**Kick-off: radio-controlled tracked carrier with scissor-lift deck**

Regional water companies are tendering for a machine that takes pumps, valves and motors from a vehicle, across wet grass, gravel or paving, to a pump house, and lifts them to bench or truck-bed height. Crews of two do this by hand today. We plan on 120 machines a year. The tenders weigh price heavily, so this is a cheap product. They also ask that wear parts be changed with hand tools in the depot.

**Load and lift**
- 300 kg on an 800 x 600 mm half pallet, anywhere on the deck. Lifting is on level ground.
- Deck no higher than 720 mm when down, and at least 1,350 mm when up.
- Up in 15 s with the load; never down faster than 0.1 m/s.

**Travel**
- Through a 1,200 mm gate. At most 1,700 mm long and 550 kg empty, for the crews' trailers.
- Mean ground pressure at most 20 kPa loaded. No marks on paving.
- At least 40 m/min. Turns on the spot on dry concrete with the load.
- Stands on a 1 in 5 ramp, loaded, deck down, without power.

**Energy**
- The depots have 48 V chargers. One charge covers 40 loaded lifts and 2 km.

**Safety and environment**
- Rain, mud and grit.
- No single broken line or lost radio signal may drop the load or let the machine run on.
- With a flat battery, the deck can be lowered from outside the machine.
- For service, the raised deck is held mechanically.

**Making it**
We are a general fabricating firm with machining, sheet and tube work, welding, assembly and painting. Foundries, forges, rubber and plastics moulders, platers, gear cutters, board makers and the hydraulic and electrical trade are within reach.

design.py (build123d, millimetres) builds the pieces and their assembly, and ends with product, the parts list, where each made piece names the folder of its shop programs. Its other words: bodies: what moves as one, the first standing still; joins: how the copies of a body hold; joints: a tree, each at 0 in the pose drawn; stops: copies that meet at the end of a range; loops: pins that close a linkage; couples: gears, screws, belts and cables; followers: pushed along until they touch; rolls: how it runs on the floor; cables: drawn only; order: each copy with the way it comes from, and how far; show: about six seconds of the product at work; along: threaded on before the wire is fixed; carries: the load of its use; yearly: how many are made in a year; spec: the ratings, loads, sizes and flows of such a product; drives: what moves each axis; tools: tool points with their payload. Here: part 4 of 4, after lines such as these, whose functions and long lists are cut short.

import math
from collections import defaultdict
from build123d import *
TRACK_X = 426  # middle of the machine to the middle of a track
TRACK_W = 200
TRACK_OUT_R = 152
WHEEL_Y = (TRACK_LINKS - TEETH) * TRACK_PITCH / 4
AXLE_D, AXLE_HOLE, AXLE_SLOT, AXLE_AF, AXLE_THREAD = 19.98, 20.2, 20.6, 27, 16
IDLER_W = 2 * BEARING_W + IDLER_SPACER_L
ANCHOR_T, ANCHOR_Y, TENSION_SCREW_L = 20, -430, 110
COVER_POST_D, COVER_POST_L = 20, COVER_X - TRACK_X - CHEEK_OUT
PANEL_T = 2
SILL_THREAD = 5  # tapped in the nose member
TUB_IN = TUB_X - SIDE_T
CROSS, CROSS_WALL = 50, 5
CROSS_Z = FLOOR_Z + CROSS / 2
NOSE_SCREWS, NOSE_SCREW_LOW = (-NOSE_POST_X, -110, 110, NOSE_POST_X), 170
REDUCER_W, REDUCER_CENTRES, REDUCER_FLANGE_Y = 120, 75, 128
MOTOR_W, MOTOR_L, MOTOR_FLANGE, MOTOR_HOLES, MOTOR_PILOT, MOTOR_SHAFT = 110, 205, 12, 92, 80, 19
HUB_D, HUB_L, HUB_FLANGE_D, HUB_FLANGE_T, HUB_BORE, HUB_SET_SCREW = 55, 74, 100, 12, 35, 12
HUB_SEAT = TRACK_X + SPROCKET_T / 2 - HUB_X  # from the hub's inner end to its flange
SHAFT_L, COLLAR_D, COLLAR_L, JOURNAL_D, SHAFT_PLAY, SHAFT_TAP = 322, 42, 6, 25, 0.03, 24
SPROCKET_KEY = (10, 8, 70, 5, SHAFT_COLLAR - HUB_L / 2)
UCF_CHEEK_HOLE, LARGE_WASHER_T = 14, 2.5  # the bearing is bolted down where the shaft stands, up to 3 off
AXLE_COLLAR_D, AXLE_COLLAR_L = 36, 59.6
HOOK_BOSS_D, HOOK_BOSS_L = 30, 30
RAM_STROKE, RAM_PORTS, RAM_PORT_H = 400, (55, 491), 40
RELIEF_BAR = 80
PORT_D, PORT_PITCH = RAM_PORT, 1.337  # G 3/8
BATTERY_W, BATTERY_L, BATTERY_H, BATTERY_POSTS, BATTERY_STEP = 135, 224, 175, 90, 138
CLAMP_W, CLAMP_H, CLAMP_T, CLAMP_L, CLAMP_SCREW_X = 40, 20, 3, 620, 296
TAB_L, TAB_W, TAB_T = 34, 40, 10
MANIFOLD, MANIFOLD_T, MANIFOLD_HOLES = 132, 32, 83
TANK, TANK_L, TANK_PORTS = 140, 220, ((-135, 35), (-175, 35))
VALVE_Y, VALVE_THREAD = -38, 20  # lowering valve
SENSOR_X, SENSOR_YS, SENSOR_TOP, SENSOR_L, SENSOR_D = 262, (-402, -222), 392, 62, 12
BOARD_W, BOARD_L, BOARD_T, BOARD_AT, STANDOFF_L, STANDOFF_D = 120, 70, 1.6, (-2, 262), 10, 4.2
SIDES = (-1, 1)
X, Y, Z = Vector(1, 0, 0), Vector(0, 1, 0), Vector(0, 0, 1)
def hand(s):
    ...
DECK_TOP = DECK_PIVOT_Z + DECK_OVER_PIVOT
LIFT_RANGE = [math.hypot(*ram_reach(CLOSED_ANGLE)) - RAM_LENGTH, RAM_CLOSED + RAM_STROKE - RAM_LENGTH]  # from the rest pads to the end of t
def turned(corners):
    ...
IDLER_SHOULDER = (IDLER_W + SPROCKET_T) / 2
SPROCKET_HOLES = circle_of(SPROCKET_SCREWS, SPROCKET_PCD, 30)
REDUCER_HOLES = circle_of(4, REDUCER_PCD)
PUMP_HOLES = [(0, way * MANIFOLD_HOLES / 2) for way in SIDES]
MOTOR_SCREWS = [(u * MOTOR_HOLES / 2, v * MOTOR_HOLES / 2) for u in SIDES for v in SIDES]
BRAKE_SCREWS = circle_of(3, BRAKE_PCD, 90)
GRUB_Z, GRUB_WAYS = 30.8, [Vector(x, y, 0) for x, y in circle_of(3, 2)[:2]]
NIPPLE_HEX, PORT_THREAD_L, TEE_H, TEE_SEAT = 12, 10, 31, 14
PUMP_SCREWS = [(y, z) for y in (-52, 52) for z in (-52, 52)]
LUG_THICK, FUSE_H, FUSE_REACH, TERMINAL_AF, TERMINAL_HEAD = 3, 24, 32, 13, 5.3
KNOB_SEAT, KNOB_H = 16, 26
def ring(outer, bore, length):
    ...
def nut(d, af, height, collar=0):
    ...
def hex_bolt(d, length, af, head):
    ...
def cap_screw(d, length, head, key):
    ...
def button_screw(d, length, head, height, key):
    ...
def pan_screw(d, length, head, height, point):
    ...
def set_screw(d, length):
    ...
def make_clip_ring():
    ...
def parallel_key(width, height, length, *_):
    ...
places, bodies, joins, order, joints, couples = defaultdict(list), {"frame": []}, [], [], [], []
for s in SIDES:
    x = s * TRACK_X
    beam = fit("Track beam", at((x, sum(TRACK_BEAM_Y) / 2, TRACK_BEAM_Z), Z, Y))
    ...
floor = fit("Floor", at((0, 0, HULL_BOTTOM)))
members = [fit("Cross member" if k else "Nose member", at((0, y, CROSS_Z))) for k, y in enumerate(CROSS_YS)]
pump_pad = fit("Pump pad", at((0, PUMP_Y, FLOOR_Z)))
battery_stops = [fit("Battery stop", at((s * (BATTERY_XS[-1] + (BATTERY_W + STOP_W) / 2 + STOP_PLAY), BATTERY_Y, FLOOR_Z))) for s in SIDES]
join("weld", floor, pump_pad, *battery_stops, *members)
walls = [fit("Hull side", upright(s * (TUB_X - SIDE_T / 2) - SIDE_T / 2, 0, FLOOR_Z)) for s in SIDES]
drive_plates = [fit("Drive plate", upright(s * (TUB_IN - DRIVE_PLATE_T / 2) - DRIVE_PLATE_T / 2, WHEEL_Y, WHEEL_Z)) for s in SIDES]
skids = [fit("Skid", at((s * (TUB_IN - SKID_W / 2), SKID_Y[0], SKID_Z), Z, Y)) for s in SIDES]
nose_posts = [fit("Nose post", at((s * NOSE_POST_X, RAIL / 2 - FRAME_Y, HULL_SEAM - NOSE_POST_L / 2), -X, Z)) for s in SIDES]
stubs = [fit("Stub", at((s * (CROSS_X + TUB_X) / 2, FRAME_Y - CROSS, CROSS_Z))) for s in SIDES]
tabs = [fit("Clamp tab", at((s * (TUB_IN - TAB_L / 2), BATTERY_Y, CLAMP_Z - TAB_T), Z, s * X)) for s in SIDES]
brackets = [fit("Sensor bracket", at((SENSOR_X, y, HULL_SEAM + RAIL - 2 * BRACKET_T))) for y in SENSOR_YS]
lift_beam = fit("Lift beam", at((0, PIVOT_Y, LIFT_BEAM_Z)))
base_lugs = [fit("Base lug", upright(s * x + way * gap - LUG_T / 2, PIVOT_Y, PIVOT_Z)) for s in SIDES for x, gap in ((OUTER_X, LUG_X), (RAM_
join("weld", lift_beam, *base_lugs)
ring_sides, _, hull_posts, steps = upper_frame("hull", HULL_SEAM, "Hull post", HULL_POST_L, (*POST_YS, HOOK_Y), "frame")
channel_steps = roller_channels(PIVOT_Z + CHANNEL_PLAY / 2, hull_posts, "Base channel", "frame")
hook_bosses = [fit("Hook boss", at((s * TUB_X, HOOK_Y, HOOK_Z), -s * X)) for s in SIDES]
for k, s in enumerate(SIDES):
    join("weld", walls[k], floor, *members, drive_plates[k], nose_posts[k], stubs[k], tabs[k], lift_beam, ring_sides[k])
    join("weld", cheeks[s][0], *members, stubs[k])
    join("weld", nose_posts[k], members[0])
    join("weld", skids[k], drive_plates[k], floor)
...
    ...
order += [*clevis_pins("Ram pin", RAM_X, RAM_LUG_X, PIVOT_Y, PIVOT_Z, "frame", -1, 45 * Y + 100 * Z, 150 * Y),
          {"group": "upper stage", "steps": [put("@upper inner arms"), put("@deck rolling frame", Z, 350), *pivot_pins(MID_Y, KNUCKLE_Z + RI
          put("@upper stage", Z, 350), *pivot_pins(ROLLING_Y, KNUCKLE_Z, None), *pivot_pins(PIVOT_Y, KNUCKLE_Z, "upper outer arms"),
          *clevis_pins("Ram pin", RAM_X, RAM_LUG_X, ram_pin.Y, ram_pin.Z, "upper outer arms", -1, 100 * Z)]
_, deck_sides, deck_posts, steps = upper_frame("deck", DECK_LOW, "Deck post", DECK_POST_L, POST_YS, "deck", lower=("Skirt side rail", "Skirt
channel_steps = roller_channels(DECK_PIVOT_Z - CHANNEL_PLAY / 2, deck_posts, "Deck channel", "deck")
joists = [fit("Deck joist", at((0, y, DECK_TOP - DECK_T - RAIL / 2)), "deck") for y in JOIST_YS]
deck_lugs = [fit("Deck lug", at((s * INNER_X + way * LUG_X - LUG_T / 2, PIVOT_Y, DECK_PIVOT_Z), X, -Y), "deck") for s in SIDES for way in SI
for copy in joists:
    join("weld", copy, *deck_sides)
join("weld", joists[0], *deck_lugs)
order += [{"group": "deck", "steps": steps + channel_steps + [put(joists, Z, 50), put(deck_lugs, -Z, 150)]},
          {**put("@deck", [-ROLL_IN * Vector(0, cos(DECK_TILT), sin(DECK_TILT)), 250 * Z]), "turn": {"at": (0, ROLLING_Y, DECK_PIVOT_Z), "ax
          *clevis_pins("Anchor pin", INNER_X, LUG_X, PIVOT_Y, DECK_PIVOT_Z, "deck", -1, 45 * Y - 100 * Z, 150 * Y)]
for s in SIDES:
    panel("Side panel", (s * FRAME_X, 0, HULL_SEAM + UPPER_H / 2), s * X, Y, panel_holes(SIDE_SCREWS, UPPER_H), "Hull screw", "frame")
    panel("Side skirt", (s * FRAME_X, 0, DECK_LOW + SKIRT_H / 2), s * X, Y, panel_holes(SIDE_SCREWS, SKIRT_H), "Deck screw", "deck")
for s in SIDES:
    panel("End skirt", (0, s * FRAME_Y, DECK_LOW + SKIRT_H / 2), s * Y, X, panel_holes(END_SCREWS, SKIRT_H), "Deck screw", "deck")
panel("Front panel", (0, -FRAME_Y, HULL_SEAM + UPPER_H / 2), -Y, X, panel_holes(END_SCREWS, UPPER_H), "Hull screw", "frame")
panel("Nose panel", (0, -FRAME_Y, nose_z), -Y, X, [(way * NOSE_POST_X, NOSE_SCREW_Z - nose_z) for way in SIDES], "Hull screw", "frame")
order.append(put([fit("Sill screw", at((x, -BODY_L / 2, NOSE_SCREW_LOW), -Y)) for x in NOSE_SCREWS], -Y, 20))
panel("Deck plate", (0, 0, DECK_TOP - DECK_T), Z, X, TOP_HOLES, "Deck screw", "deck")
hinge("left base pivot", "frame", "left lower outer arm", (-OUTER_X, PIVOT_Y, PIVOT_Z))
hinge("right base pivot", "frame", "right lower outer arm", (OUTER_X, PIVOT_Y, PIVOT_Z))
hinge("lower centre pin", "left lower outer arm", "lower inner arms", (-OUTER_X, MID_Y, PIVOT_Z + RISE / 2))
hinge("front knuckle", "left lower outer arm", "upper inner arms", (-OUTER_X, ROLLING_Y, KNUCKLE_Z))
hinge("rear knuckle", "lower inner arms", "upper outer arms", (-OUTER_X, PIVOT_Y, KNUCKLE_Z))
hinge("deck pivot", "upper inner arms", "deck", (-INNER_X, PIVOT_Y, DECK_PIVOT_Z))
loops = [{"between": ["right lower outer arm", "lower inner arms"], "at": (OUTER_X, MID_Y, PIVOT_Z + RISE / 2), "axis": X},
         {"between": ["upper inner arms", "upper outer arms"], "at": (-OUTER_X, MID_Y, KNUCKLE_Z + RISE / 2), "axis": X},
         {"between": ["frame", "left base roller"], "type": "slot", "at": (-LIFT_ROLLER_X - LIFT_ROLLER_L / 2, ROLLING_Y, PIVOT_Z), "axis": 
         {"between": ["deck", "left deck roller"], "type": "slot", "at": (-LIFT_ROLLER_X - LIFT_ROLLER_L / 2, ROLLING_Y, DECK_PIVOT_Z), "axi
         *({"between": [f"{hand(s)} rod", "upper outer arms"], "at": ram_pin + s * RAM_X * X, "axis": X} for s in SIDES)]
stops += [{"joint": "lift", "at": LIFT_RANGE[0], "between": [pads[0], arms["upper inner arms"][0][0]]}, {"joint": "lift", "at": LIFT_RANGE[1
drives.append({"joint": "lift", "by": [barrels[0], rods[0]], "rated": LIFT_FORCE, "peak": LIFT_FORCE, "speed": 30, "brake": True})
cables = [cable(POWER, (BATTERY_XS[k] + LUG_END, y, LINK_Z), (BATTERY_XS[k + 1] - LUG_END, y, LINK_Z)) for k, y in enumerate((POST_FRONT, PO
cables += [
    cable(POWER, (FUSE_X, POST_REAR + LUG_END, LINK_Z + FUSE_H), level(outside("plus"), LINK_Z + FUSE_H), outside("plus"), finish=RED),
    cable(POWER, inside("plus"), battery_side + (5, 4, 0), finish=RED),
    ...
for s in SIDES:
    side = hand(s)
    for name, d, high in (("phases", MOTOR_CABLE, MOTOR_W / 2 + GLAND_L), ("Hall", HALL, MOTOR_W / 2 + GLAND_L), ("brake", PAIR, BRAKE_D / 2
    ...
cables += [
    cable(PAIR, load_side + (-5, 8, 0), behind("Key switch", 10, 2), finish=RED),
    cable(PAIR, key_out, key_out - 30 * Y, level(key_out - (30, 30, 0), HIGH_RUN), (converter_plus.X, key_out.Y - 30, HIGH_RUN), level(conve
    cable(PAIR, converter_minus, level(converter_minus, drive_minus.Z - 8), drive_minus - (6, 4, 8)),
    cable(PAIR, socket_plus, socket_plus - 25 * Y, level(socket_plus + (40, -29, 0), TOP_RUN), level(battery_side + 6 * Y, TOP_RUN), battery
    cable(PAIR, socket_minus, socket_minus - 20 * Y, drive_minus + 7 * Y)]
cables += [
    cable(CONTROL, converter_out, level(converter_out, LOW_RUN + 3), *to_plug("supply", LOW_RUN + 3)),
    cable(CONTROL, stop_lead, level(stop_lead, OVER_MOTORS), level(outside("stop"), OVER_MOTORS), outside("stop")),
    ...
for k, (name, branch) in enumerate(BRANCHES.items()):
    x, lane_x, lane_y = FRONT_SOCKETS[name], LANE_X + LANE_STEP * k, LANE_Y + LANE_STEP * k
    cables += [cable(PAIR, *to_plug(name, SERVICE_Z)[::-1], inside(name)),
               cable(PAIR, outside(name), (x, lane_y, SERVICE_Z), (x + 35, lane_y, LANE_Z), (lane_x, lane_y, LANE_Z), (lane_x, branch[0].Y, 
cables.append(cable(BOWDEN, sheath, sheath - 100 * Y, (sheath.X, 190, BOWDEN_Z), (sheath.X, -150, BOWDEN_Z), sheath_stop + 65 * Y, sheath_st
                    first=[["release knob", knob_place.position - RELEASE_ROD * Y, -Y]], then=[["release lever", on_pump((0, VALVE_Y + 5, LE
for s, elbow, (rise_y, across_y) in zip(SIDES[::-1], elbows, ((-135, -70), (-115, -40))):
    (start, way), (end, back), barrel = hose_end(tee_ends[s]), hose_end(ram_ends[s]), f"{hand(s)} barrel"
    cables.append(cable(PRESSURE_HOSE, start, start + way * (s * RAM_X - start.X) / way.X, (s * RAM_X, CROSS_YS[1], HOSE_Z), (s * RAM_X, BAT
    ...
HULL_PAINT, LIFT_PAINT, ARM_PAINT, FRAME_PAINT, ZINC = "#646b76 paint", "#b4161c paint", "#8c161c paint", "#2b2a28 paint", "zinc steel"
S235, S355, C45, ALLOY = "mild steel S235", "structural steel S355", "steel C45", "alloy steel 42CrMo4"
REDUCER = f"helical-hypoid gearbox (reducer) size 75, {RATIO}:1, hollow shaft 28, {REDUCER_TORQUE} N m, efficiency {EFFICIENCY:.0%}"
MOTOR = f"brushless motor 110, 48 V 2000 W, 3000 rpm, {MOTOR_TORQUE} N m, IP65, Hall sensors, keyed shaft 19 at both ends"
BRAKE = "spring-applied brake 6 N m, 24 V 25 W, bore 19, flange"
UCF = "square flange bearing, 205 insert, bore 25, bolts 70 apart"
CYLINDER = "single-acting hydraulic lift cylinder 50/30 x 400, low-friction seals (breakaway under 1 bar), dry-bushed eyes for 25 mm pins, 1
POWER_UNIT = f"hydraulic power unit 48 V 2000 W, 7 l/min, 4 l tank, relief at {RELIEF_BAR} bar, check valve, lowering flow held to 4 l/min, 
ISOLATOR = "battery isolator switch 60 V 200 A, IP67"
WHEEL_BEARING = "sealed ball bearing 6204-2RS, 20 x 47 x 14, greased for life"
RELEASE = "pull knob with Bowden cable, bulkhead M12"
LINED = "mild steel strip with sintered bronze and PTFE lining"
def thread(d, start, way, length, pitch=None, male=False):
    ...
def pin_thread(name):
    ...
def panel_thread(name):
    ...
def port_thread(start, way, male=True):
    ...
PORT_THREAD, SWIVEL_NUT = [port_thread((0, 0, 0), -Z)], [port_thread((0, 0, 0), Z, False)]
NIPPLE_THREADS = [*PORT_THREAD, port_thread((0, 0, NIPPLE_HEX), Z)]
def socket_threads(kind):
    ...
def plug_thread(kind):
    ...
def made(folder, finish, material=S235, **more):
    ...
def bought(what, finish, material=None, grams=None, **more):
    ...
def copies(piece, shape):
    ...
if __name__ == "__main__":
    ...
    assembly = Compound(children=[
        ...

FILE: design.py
        *copies("Sprocket key", parallel_key(*SPROCKET_KEY)),  # Sprocket key
        *copies("Washer M16", ring(30, 17, 3)),  # Washer M16
        *copies("Nut M16", nut(16, 24, 14.8, 4.8)),  # Nut M16
        *copies("Washer M20", ring(37, 21, 3)),  # Washer M20
        *copies("Nut M20", nut(20, 30, 18, 6)),  # Nut M20
        *copies("Tension screw", hex_bolt(20, TENSION_SCREW_L, 30, 12.5)),  # Tension screw
        *copies("Tension lock nut", nut(20, 30, 10)),  # Tension lock nut
        *copies("Bearing bolt", hex_bolt(10, 35, 16, 6.4)),  # Bearing bolt
        *copies("Large washer", ring(30, 10.5, LARGE_WASHER_T)),  # Large washer
        *copies("Nut M10", nut(10, 16, 8.4, 3)),  # Nut M10
        *copies("End screw", hex_bolt(10, 25, 16, 6.4)),  # End screw
        *copies("Pump bolt", hex_bolt(10, 25, 16, 6.4)),  # Pump bolt
        *copies("Terminal bolt", hex_bolt(8, 12, TERMINAL_AF, TERMINAL_HEAD)),  # Terminal bolt
        *copies("Long terminal bolt", hex_bolt(8, 16, TERMINAL_AF, TERMINAL_HEAD)),  # Long terminal bolt
        *copies("Reducer screw", cap_screw(8, 22, 13, 6)),  # Reducer screw
        *copies("Motor screw", cap_screw(8, 25, 13, 6)),  # Motor screw
        *copies("Ring screw", cap_screw(8, 25, 13, 6)),  # Ring screw
        *copies("Clamp screw", cap_screw(8, 12, 13, 6)),  # Clamp screw
        *copies("Brake screw", cap_screw(5, 60, 8.5, 4)),  # Brake screw
        *copies("Cover screw", button_screw(8, 16, 14, 4.4, 5)),  # Cover screw
        *copies("Box screw", button_screw(6, 10, 10.5, 3.3, 4)),  # Box screw
        *copies("Hub set screw", set_screw(8, 8)),  # Hub set screw
        *copies("Knob screw", cap_screw(4, 35, 7, 3)),  # Knob screw
        *copies("Pump motor screw", cap_screw(6, 16, 10, 5)),  # Pump motor screw
        *copies("Sill screw", button_screw(5, 12, 9.5, 2.75, 3)),  # Sill screw
        *copies("Circlip", make_clip_ring()),  # Circlip
        *copies("Set screw M6", set_screw(6, 6)),  # Set screw M6
        *copies("Hull screw", pan_screw(4.8, 13, 9.1, 4, 3.8)),  # Hull screw
        *copies("Deck screw", pan_screw(4.8, 13, 9.1, 4, 3.8)),  # Deck screw
        *copies("Board screw", pan_screw(3, 6, 5.6, 2.4, 0.4)),  # Board screw
        *copies("Clinch nut", turned([(3, -0.9), (4.35, -0.9), (4.35, 0), (5.5, 0), (5.5, 4), (3, 4)])),  # Clinch nut
        *copies("Stud", turned([(0, 0), (2.5, 0), (2.5, 14, 0.6), (0, 14)])),  # Stud
        *copies("Standoff", ring(STANDOFF_D, 3, STANDOFF_L)),  # Standoff
        *copies("Nut M5", nut(5, 8, 4.7, 1.5)),  # Nut M5
    ])

product = {
    "name": "Tracked chassis with scissor lift",
    "yearly": 120,
    "pieces": {
        "Track beam": made("track_beam", FRAME_PAINT),
        "Cheek": made("cheek", FRAME_PAINT),
        "Fork guide": made("fork_guide", FRAME_PAINT),
        "Tension anchor": made("tension_anchor", FRAME_PAINT, threads=[thread(20, (0, 0, 0), Z, ANCHOR_T)]),
        "Cover post": made("cover_post", FRAME_PAINT, threads=[thread(8, (0, 0, COVER_POST_L), -Z, 16)]),
        "Fork leg": made("fork_leg", FRAME_PAINT),
        "Fork bridge": made("fork_bridge", FRAME_PAINT, S355),
        "Side cover": made("side_cover", FRAME_PAINT),
        "Bottom roller": made("bottom_roller", FRAME_PAINT, C45),
        "Top roller": made("top_roller", "black plastic", "acetal (POM)"),
        "Idler hub": made("idler_hub", FRAME_PAINT, C45, threads=[thread(8, (x, y, IDLER_SHOULDER), Z, IDLER_W - IDLER_SHOULDER) for x, y in SPROCKET_HOLES]),
        "Idler ring": made("idler_ring", FRAME_PAINT, "wear steel 450 HB"),
        "Roller spacer": made("roller_spacer", ZINC),
        "Idler spacer": made("idler_spacer", ZINC),
        "Roller axle": made("roller_axle", "blackened steel", ALLOY, threads=pin_thread("Roller axle")),
        "Idler axle": made("idler_axle", "blackened steel", ALLOY, threads=pin_thread("Idler axle")),
        "Sprocket ring": made("sprocket_ring", FRAME_PAINT, "wear steel 450 HB"),
        "Sprocket hub": made("sprocket_hub", "blackened steel", C45, threads=[thread(8, (x, y, HUB_SEAT), Z, HUB_FLANGE_T) for x, y in SPROCKET_HOLES] + [thread(8, (HUB_D / 2, 0, HUB_SET_SCREW), -X, 7)]),
        "Drive shaft": made("drive_shaft", "blackened steel", ALLOY, threads=[thread(10, (0, 0, 0), Z, SHAFT_TAP)]),
        "Shaft spacer": made("shaft_spacer", ZINC),
        "End washer": made("end_washer", ZINC),
        "Drive plate": made("drive_plate", FRAME_PAINT),
        "Skid": made("skid", FRAME_PAINT),
        "Floor": made("floor", FRAME_PAINT),
        "Hull side": made("hull_side", FRAME_PAINT),
        "Nose member": made("nose_member", HULL_PAINT, threads=[thread(SILL_THREAD, (x, -CROSS / 2, NOSE_SCREW_LOW - CROSS_Z), Y, CROSS_WALL) for x in NOSE_SCREWS]),
        "Cross member": made("cross_member", FRAME_PAINT),
        "Stub": made("stub", FRAME_PAINT),
        "Nose post": made("nose_post", FRAME_PAINT),
        "Side rail": made("side_rail", HULL_PAINT),
        "End rail": made("end_rail", HULL_PAINT),
        "Hull post": made("hull_post", FRAME_PAINT),
        "Side panel": made("side_panel", HULL_PAINT),
        "Front panel": made("front_panel", HULL_PAINT),
        "Nose panel": made("nose_panel", HULL_PAINT),
        "Rear panel": made("rear_panel", HULL_PAINT),
        "Clamp tab": made("clamp_tab", FRAME_PAINT, threads=[thread(8, (CLAMP_SCREW_X - TUB_IN + TAB_L / 2, 0, 0), Z, TAB_T)]),
        "Battery clamp": made("battery_clamp", FRAME_PAINT),
        "Pump pad": made("pump_pad", FRAME_PAINT),
        "Sensor bracket": made("sensor_bracket", FRAME_PAINT),
        "Lift beam": made("lift_beam", FRAME_PAINT, S355),
        "Base lug": made("base_lug", FRAME_PAINT, S355),
        "Base channel": made("roller_channel", FRAME_PAINT),
        "Battery stop": made("battery_stop", FRAME_PAINT),
        "Arm": made("arm", ARM_PAINT, S355),
        "Arm boss": made("arm_boss", ARM_PAINT, S355),
        "Pivot bush": bought("flanged composite bush 25 x 28 x 21.5, flange 35", "tin-plated steel", LINED, 24),
        "Arm tie": made("arm_tie", ARM_PAINT, S355),
        "Rest pad": made("rest_pad", ARM_PAINT),
        "Ram beam": made("ram_beam", ARM_PAINT, S355),
        "Ram lug": made("ram_lug", ARM_PAINT, S355),
        "Pivot pin": made("pivot_pin", ARM_PAINT, ALLOY, threads=pin_thread("Pivot pin")),
        "Anchor pin": made("anchor_pin", "blackened steel", ALLOY, threads=pin_thread("Anchor pin")),
        "Ram pin": made("ram_pin", "blackened steel", ALLOY, threads=pin_thread("Ram pin")),
        "Lift axle": made("lift_axle", "blackened steel", ALLOY),
        "Lift roller": made("lift_roller", "blackened steel", C45),
        "Axle collar": made("axle_collar", "blackened steel", threads=[thread(6, (AXLE_COLLAR_D / 2, 0, AXLE_COLLAR_L / 2), -X, 5.5)]),
        "Thrust pad": made("thrust_pad", "black plastic", "acetal (POM)"),
        "Service hook": made("service_hook", FRAME_PAINT, S355),
        "Hook boss": made("hook_boss", FRAME_PAINT, threads=[thread(AXLE_THREAD, (0, 0, 0), Z, HOOK_BOSS_L)]),
        "Hook pin": made("hook_pin", "blackened steel", ALLOY, threads=pin_thread("Hook pin")),
        "Skirt side rail": made("side_rail", LIFT_PAINT),
        "Skirt end rail": made("end_rail", LIFT_PAINT),
        "Deck side rail": made("deck_side_rail", LIFT_PAINT),
        "Deck end rail": made("deck_end_rail", LIFT_PAINT),
        "Deck post": made("deck_post", LIFT_PAINT),
        "Deck joist": made("deck_joist", LIFT_PAINT),
        "Deck lug": made("deck_lug", LIFT_PAINT, S355),
        "Deck channel": made("roller_channel", LIFT_PAINT),
        "Side skirt": made("side_skirt", LIFT_PAINT),
        "End skirt": made("end_skirt", LIFT_PAINT),
        "Deck plate": made("deck_plate", LIFT_PAINT),
        "Electrics box": made("electrics_box", FRAME_PAINT, "steel DC01"),
        "Box lid": made("box_lid", FRAME_PAINT, "steel DC01"),
        "Interlock board": made("interlock_board", "green", "FR4"),
        "Beam cap": made("beam_cap", ARM_PAINT),
        "Track": bought("rubber track 200 x 48 x 66, steel cords and cores", "#4a4744 rubber", "rubber NR", 28000),
        "Reducer case": bought(REDUCER, "#8d979e paint", "aluminium", 5200, threads=[thread(8, (way * REDUCER_W / 2, y, z), -way * X, 16) for way in SIDES for y, z in REDUCER_HOLES]
                               + [thread(8, (x, -REDUCER_FLANGE_Y, REDUCER_CENTRES + z), Y, MOTOR_FLANGE) for x, z in MOTOR_SCREWS]),
        "Reducer wheel": bought(REDUCER, "bright steel", "hardened steel", 3900),
        "Reducer pinion": bought(REDUCER, "bright steel", "hardened steel", 1100),
        "Motor stator": bought(MOTOR, "black paint", "aluminium", 6500, threads=[thread(5, (x, y, -MOTOR_L), Z, 14) for x, y in BRAKE_SCREWS]),
        "Motor rotor": bought(MOTOR, "bright steel", "steel", 3500),
        "Brake body": bought(BRAKE, ZINC, "steel", 1790),
        "Brake disc": bought(BRAKE, "blackened steel", "steel", 144),
        "Flange bearing housing": bought(UCF, "black paint", "cast iron", 745),
        "Flange bearing ring": bought(UCF, "bright steel", "bearing steel 100Cr6", 86, threads=[thread(6, way * 16.85 + GRUB_Z * Z, -way, 4.35) for way in GRUB_WAYS]),
        "Bearing outer ring": bought(WHEEL_BEARING, "bright steel", "bearing steel 100Cr6", 73),
        "Bearing inner ring": bought(WHEEL_BEARING, "bright steel", "bearing steel 100Cr6", 33),
        "Cylinder barrel": bought(CYLINDER, "black paint", "steel", 5175, threads=[thread(PORT_D, (x, 0, RAM_PORT_H), -Z, 12, PORT_PITCH) for x in RAM_PORTS]),
        "Cylinder rod": bought(CYLINDER, "chrome", "steel, hard chromed", 3810),
        "Burst valve": bought("hose burst valve G 3/8, male at both ends, 250 bar", ZINC, "steel", 60, threads=NIPPLE_THREADS),
        "Port nipple": bought("hydraulic nipple G 3/8 with bonded seal, 250 bar", ZINC, "steel", 55, threads=NIPPLE_THREADS),
        "Hose end": bought("crimped hose end DN8, 45 degrees, swivel nut G 3/8, 250 bar", ZINC, "steel", 85, threads=SWIVEL_NUT),
        "Tank elbow": bought("banjo G 3/8 with hollow screw and hose tail", ZINC, "steel", 110, threads=PORT_THREAD),
        "Hose adaptor": bought("hydraulic adaptor G 3/8 with swivel nut, 250 bar", "blackened steel", "steel", 70, threads=PORT_THREAD),
        "Hose tee": bought("hydraulic branch tee G 3/8 with swivel nut, 250 bar", ZINC, "steel", 110,
                           threads=[*SWIVEL_NUT, *(port_thread((s * TEE_SEAT, 0, TEE_H), s * X) for s in SIDES)]),
        "Pump manifold": bought(POWER_UNIT, "aluminium", "aluminium", 3000, threads=[thread(10, (x, y, -MANIFOLD / 2), Z, 16) for x, y in PUMP_HOLES] + [thread(PORT_D, (0, 0, MANIFOLD / 2), -Z, 12, PORT_PITCH)]
                                + [thread(6, (MANIFOLD_T / 2, y, z), -X, 14) for y, z in PUMP_SCREWS] + [thread(VALVE_THREAD, (0, VALVE_Y, MANIFOLD / 2), -Z, 16, 1.5)]),
        "Pump tank": bought(POWER_UNIT, "black paint", "steel", 2600, threads=[thread(PORT_D, (x, y, TANK / 2 + 4), -Z, 16, PORT_PITCH) for x, y in TANK_PORTS]),
        "Pump motor": bought(POWER_UNIT, "black paint", "steel", 8200),
        "Lowering valve": bought(POWER_UNIT, "black plastic", "steel", 400, threads=[thread(VALVE_THREAD, (0, VALVE_Y, MANIFOLD / 2), -Z, 14, 1.5, True)]),
        "Release lever": bought(POWER_UNIT, ZINC, "steel", 8),
        "Release sleeve": bought(RELEASE, "nickel", "brass", 35, threads=panel_thread("Release sleeve")),
        "Release knob": bought(RELEASE, "yellow plastic", "PA6", 15),
        "Battery": bought("sealed lead-acid traction battery 12 V 52 Ah", "#26282a plastic", "ABS", 15000, threads=[thread(8, (0, way * BATTERY_POSTS, BATTERY_H + 12), -Z, 12) for way in SIDES]),
        "Terminal fuse": bought("battery terminal fuse holder with 150 A 58 V fuse, insulated post M8", "black plastic", "ceramic and copper", 55, threads=[thread(8, (FUSE_REACH, 0, FUSE_H), -Z, 12)]),
        "Terminal cap": bought("insulating cap for a hexagon head of 13", "black rubber", "rubber EPDM", 3),
        "Cable lug": bought("sleeved crimp cable lug 25 mm2, M8", "tin", "copper", 14),
        "Dual drive": bought("dual brushless motor controller 48 V, 2 x 80 A peak, Hall inputs, brake output, inrush limiter", "black anodised aluminium", "aluminium", 1400),
        "Main contactor": bought("DC contactor 200 A, coil 24 V 8 W", "black plastic", "PA6", 450),
        "Converter": bought("DC converter 48 V to 24 V 10 A, fused", "aluminium", "aluminium", 270),
        "Receiver": bought("radio receiver 2.4 GHz, 24 V, two proportional and three switched outputs", "grey plastic", "ABS", 110),
        "Isolator": bought(ISOLATOR, "black plastic", "PA6", 160, threads=[thread(22, (0, 0, -PANEL_T), Z, 16, 1.5, True), thread(4, (0, 0, KNOB_SEAT), -Z, 11, 0.7)]),
        "Isolator key": bought(ISOLATOR, "red plastic", "PA6", 12),
        "Key switch": bought("key switch 22 mm, 60 V 10 A, IP65, fused lead", "chrome", "zinc", 70, threads=panel_thread("Key switch")),
        "Charging socket": bought("charging socket 24 mm with cap, 60 V 20 A, IP67, fused lead", "black plastic", "PA6", 45, threads=panel_thread("Charging socket")),
        "Aerial": bought("angled stub aerial 2.4 GHz, sealed bulkhead M12", "black plastic", "PA6", 25, threads=panel_thread("Aerial")),
        "Stop button": bought("emergency stop button 22 mm, 40 mm head, twist release, 2 NC, 10 A, IP67 with potted lead", "red plastic", "PA6", 56, threads=panel_thread("Stop button")),
        "Lower limit sensor": bought("inductive proximity sensor M12, two-wire 24 V, normally open, range 4 mm", "nickel", "brass", 40, threads=[thread(12, (0, 0, 0), -Z, SENSOR_L - 8, 1, True)]),
        "Upper limit sensor": bought("inductive proximity sensor M12, two-wire 24 V, normally closed, range 4 mm", "nickel", "brass", 40, threads=[thread(12, (0, 0, 0), -Z, SENSOR_L - 8, 1, True)]),
        "Sensor nut": bought("sensor nut M12 x 1", "nickel", "brass", 4, threads=[thread(12, (0, 0, 0), Z, 4, 1)]),
        "Panel nut M12": bought("panel nut M12 x 1.5", "nickel", "brass", 5, threads=[thread(12, (0, 0, 0), Z, 5, 1.5)]),
        "Panel nut M22": bought("panel nut M22 x 1.5", "nickel", "brass", 10, threads=[thread(22, (0, 0, 0), Z, 5, 1.5)]),
        "Panel nut M24": bought("panel nut M24 x 1.5", "nickel", "brass", 12, threads=[thread(24, (0, 0, 0), Z, 5, 1.5)]),
        "Power socket": bought("panel socket, one pole, 25 mm2, 150 A, keyed, IP67", "black plastic", "PA6 and copper", 25, threads=socket_threads("Power")),
        "Power plug": bought("angled plug, one pole, 25 mm2, 150 A, keyed, IP67", "black plastic", "PA6 and copper", 40, threads=plug_thread("Power")),
        "Motor socket": bought("panel socket, three poles, 60 A, IP67", "black plastic", "PA6 and copper", 25, threads=socket_threads("Motor")),
        "Motor plug": bought("angled plug, three poles, 60 A, IP67", "black plastic", "PA6 and copper", 40, threads=plug_thread("Motor")),
        "Signal socket": bought("M12 panel socket, five poles, 4 A, IP67", "nickel", "brass", 12, threads=socket_threads("Signal")),
        "Signal plug": bought("M12 angled plug, five poles, 4 A, IP67", "black plastic", "PA6 and brass", 10, threads=plug_thread("Signal")),
        "Straight plug": bought("M12 straight plug, five poles, 4 A, IP67", "black plastic", "PA6 and brass", 10, threads=plug_thread("Signal")),
        "Lid gasket": bought("self-adhesive closed-cell EPDM foam strip 10 x 4.5", "black foam", "foam", 7),
        "Lock washer": bought("serrated safety washer DIN 9250 for M10", "blackened steel", "spring steel", 1.2),
        "Foam strip": bought("self-adhesive EPDM foam strip 30 x 6", "black foam", "foam", 14),
        "Roller bush": bought("wrapped composite bush 25 x 28 x 15", "tin-plated steel", LINED, 14),
        "Shim": bought("shim ring 20 x 28 x 2, steel, DIN 988", "bright steel", "steel", 5),
        "Reducer key": bought("parallel key DIN 6885 A 8 x 7 x 100", "bright steel", C45, 43),
        "Sprocket key": bought("parallel key DIN 6885 A 10 x 8 x 70", "bright steel", C45, 43),
        "Washer M16": bought("ISO7089 M16", ZINC),
        "Nut M16": bought("ISO7040 M16", ZINC),
        "Washer M20": bought("ISO7089 M20", ARM_PAINT),
        "Nut M20": bought("ISO7040 M20", ARM_PAINT),
        "Tension screw": bought("ISO4017 M20x110", ZINC),
        "Tension lock nut": bought("ISO4035 M20", ZINC),
        "Bearing bolt": bought("ISO4017 M10x35", ZINC),
        "Large washer": bought("large washer ISO 7093, 10.5 x 30 x 2.5", ZINC, "steel", 12),
        "Nut M10": bought("ISO7040 M10", ZINC),
        "End screw": bought("ISO4017 M10x25", ZINC),
        "Pump bolt": bought("ISO4017 M10x25", ZINC),
        "Terminal bolt": bought("ISO4017 M8x12", ZINC),
        "Long terminal bolt": bought("ISO4017 M8x16", ZINC),
        "Reducer screw": bought("ISO4762 M8x22", ZINC),
        "Motor screw": bought("ISO4762 M8x25", ZINC),
        "Ring screw": bought("ISO4762 M8x25", ZINC),
        "Clamp screw": bought("ISO4762 M8x12", ZINC),
        "Brake screw": bought("ISO4762 M5x60", ZINC),
        "Cover screw": bought("ISO7380 M8x16", "blackened steel"),
        "Box screw": bought("ISO7380 M6x10", ZINC),
        "Hub set screw": bought("ISO4026 M8x8", "blackened steel"),
        "Knob screw": bought("ISO4762 M4x35", ZINC),
        "Pump motor screw": bought("ISO4762 M6x16", ZINC),
        "Sill screw": bought("ISO7380 M5x12", HULL_PAINT),
        "Circlip": bought("shaft circlip DIN 471 25 x 1.2, groove 23.9 x 1.3", "blackened spring steel", "spring steel", 1.8, flexible=True),
        "Set screw M6": bought("ISO4026 M6x6", "blackened steel"),
        "Hull screw": bought("TAPPING 4.8x13", HULL_PAINT),
        "Deck screw": bought("TAPPING 4.8x13", LIFT_PAINT),
        "Board screw": bought("ISO7045 M3x6", ZINC),
        "Clinch nut": bought("CLINCH M6", ZINC),
        "Stud": bought("STUD M5x14", ZINC),
        "Standoff": bought("STANDOFF M3x10", ZINC),
        "Nut M5": bought("ISO7040 M5", ZINC),
    },
    "bodies": bodies,
    "joins": joins,
    "joints": joints,

    "loops": loops,
    "stops": stops,
    "couples": couples,
    "followers": followers,
    "drives": drives,
    "tools": [{"on": "Deck plate-1", "at": (0, 0, DECK_TOP), "payload_kg": 300}],
    "carries": [{"on": ["Deck plate-1"], "newtons": 2950}],
    "cables": cables,
    "order": order,
    "rolls": {"along": -Y, "wheels": [[f"{hand(s)} drive", sprockets[s]] for s in SIDES]},
    "show": [{"move": {"lift": LIFT_RANGE[0]}, "seconds": 1},
             {"move": {"roll": 900}, "seconds": 2},
             {"move": {"lift": LIFT_RANGE[1]}, "seconds": 2},
             {"move": {"lift": 0}, "seconds": 1}],
    "spec": {"size": [2 * TRACK_X + TRACK_W, 2 * (WHEEL_Y + TRACK_OUT_R), None], "volts": 48,
             "loads": [{"in": barrel, "bar": RELIEF_BAR} for barrel in barrels],
             "grams": 455000},
}
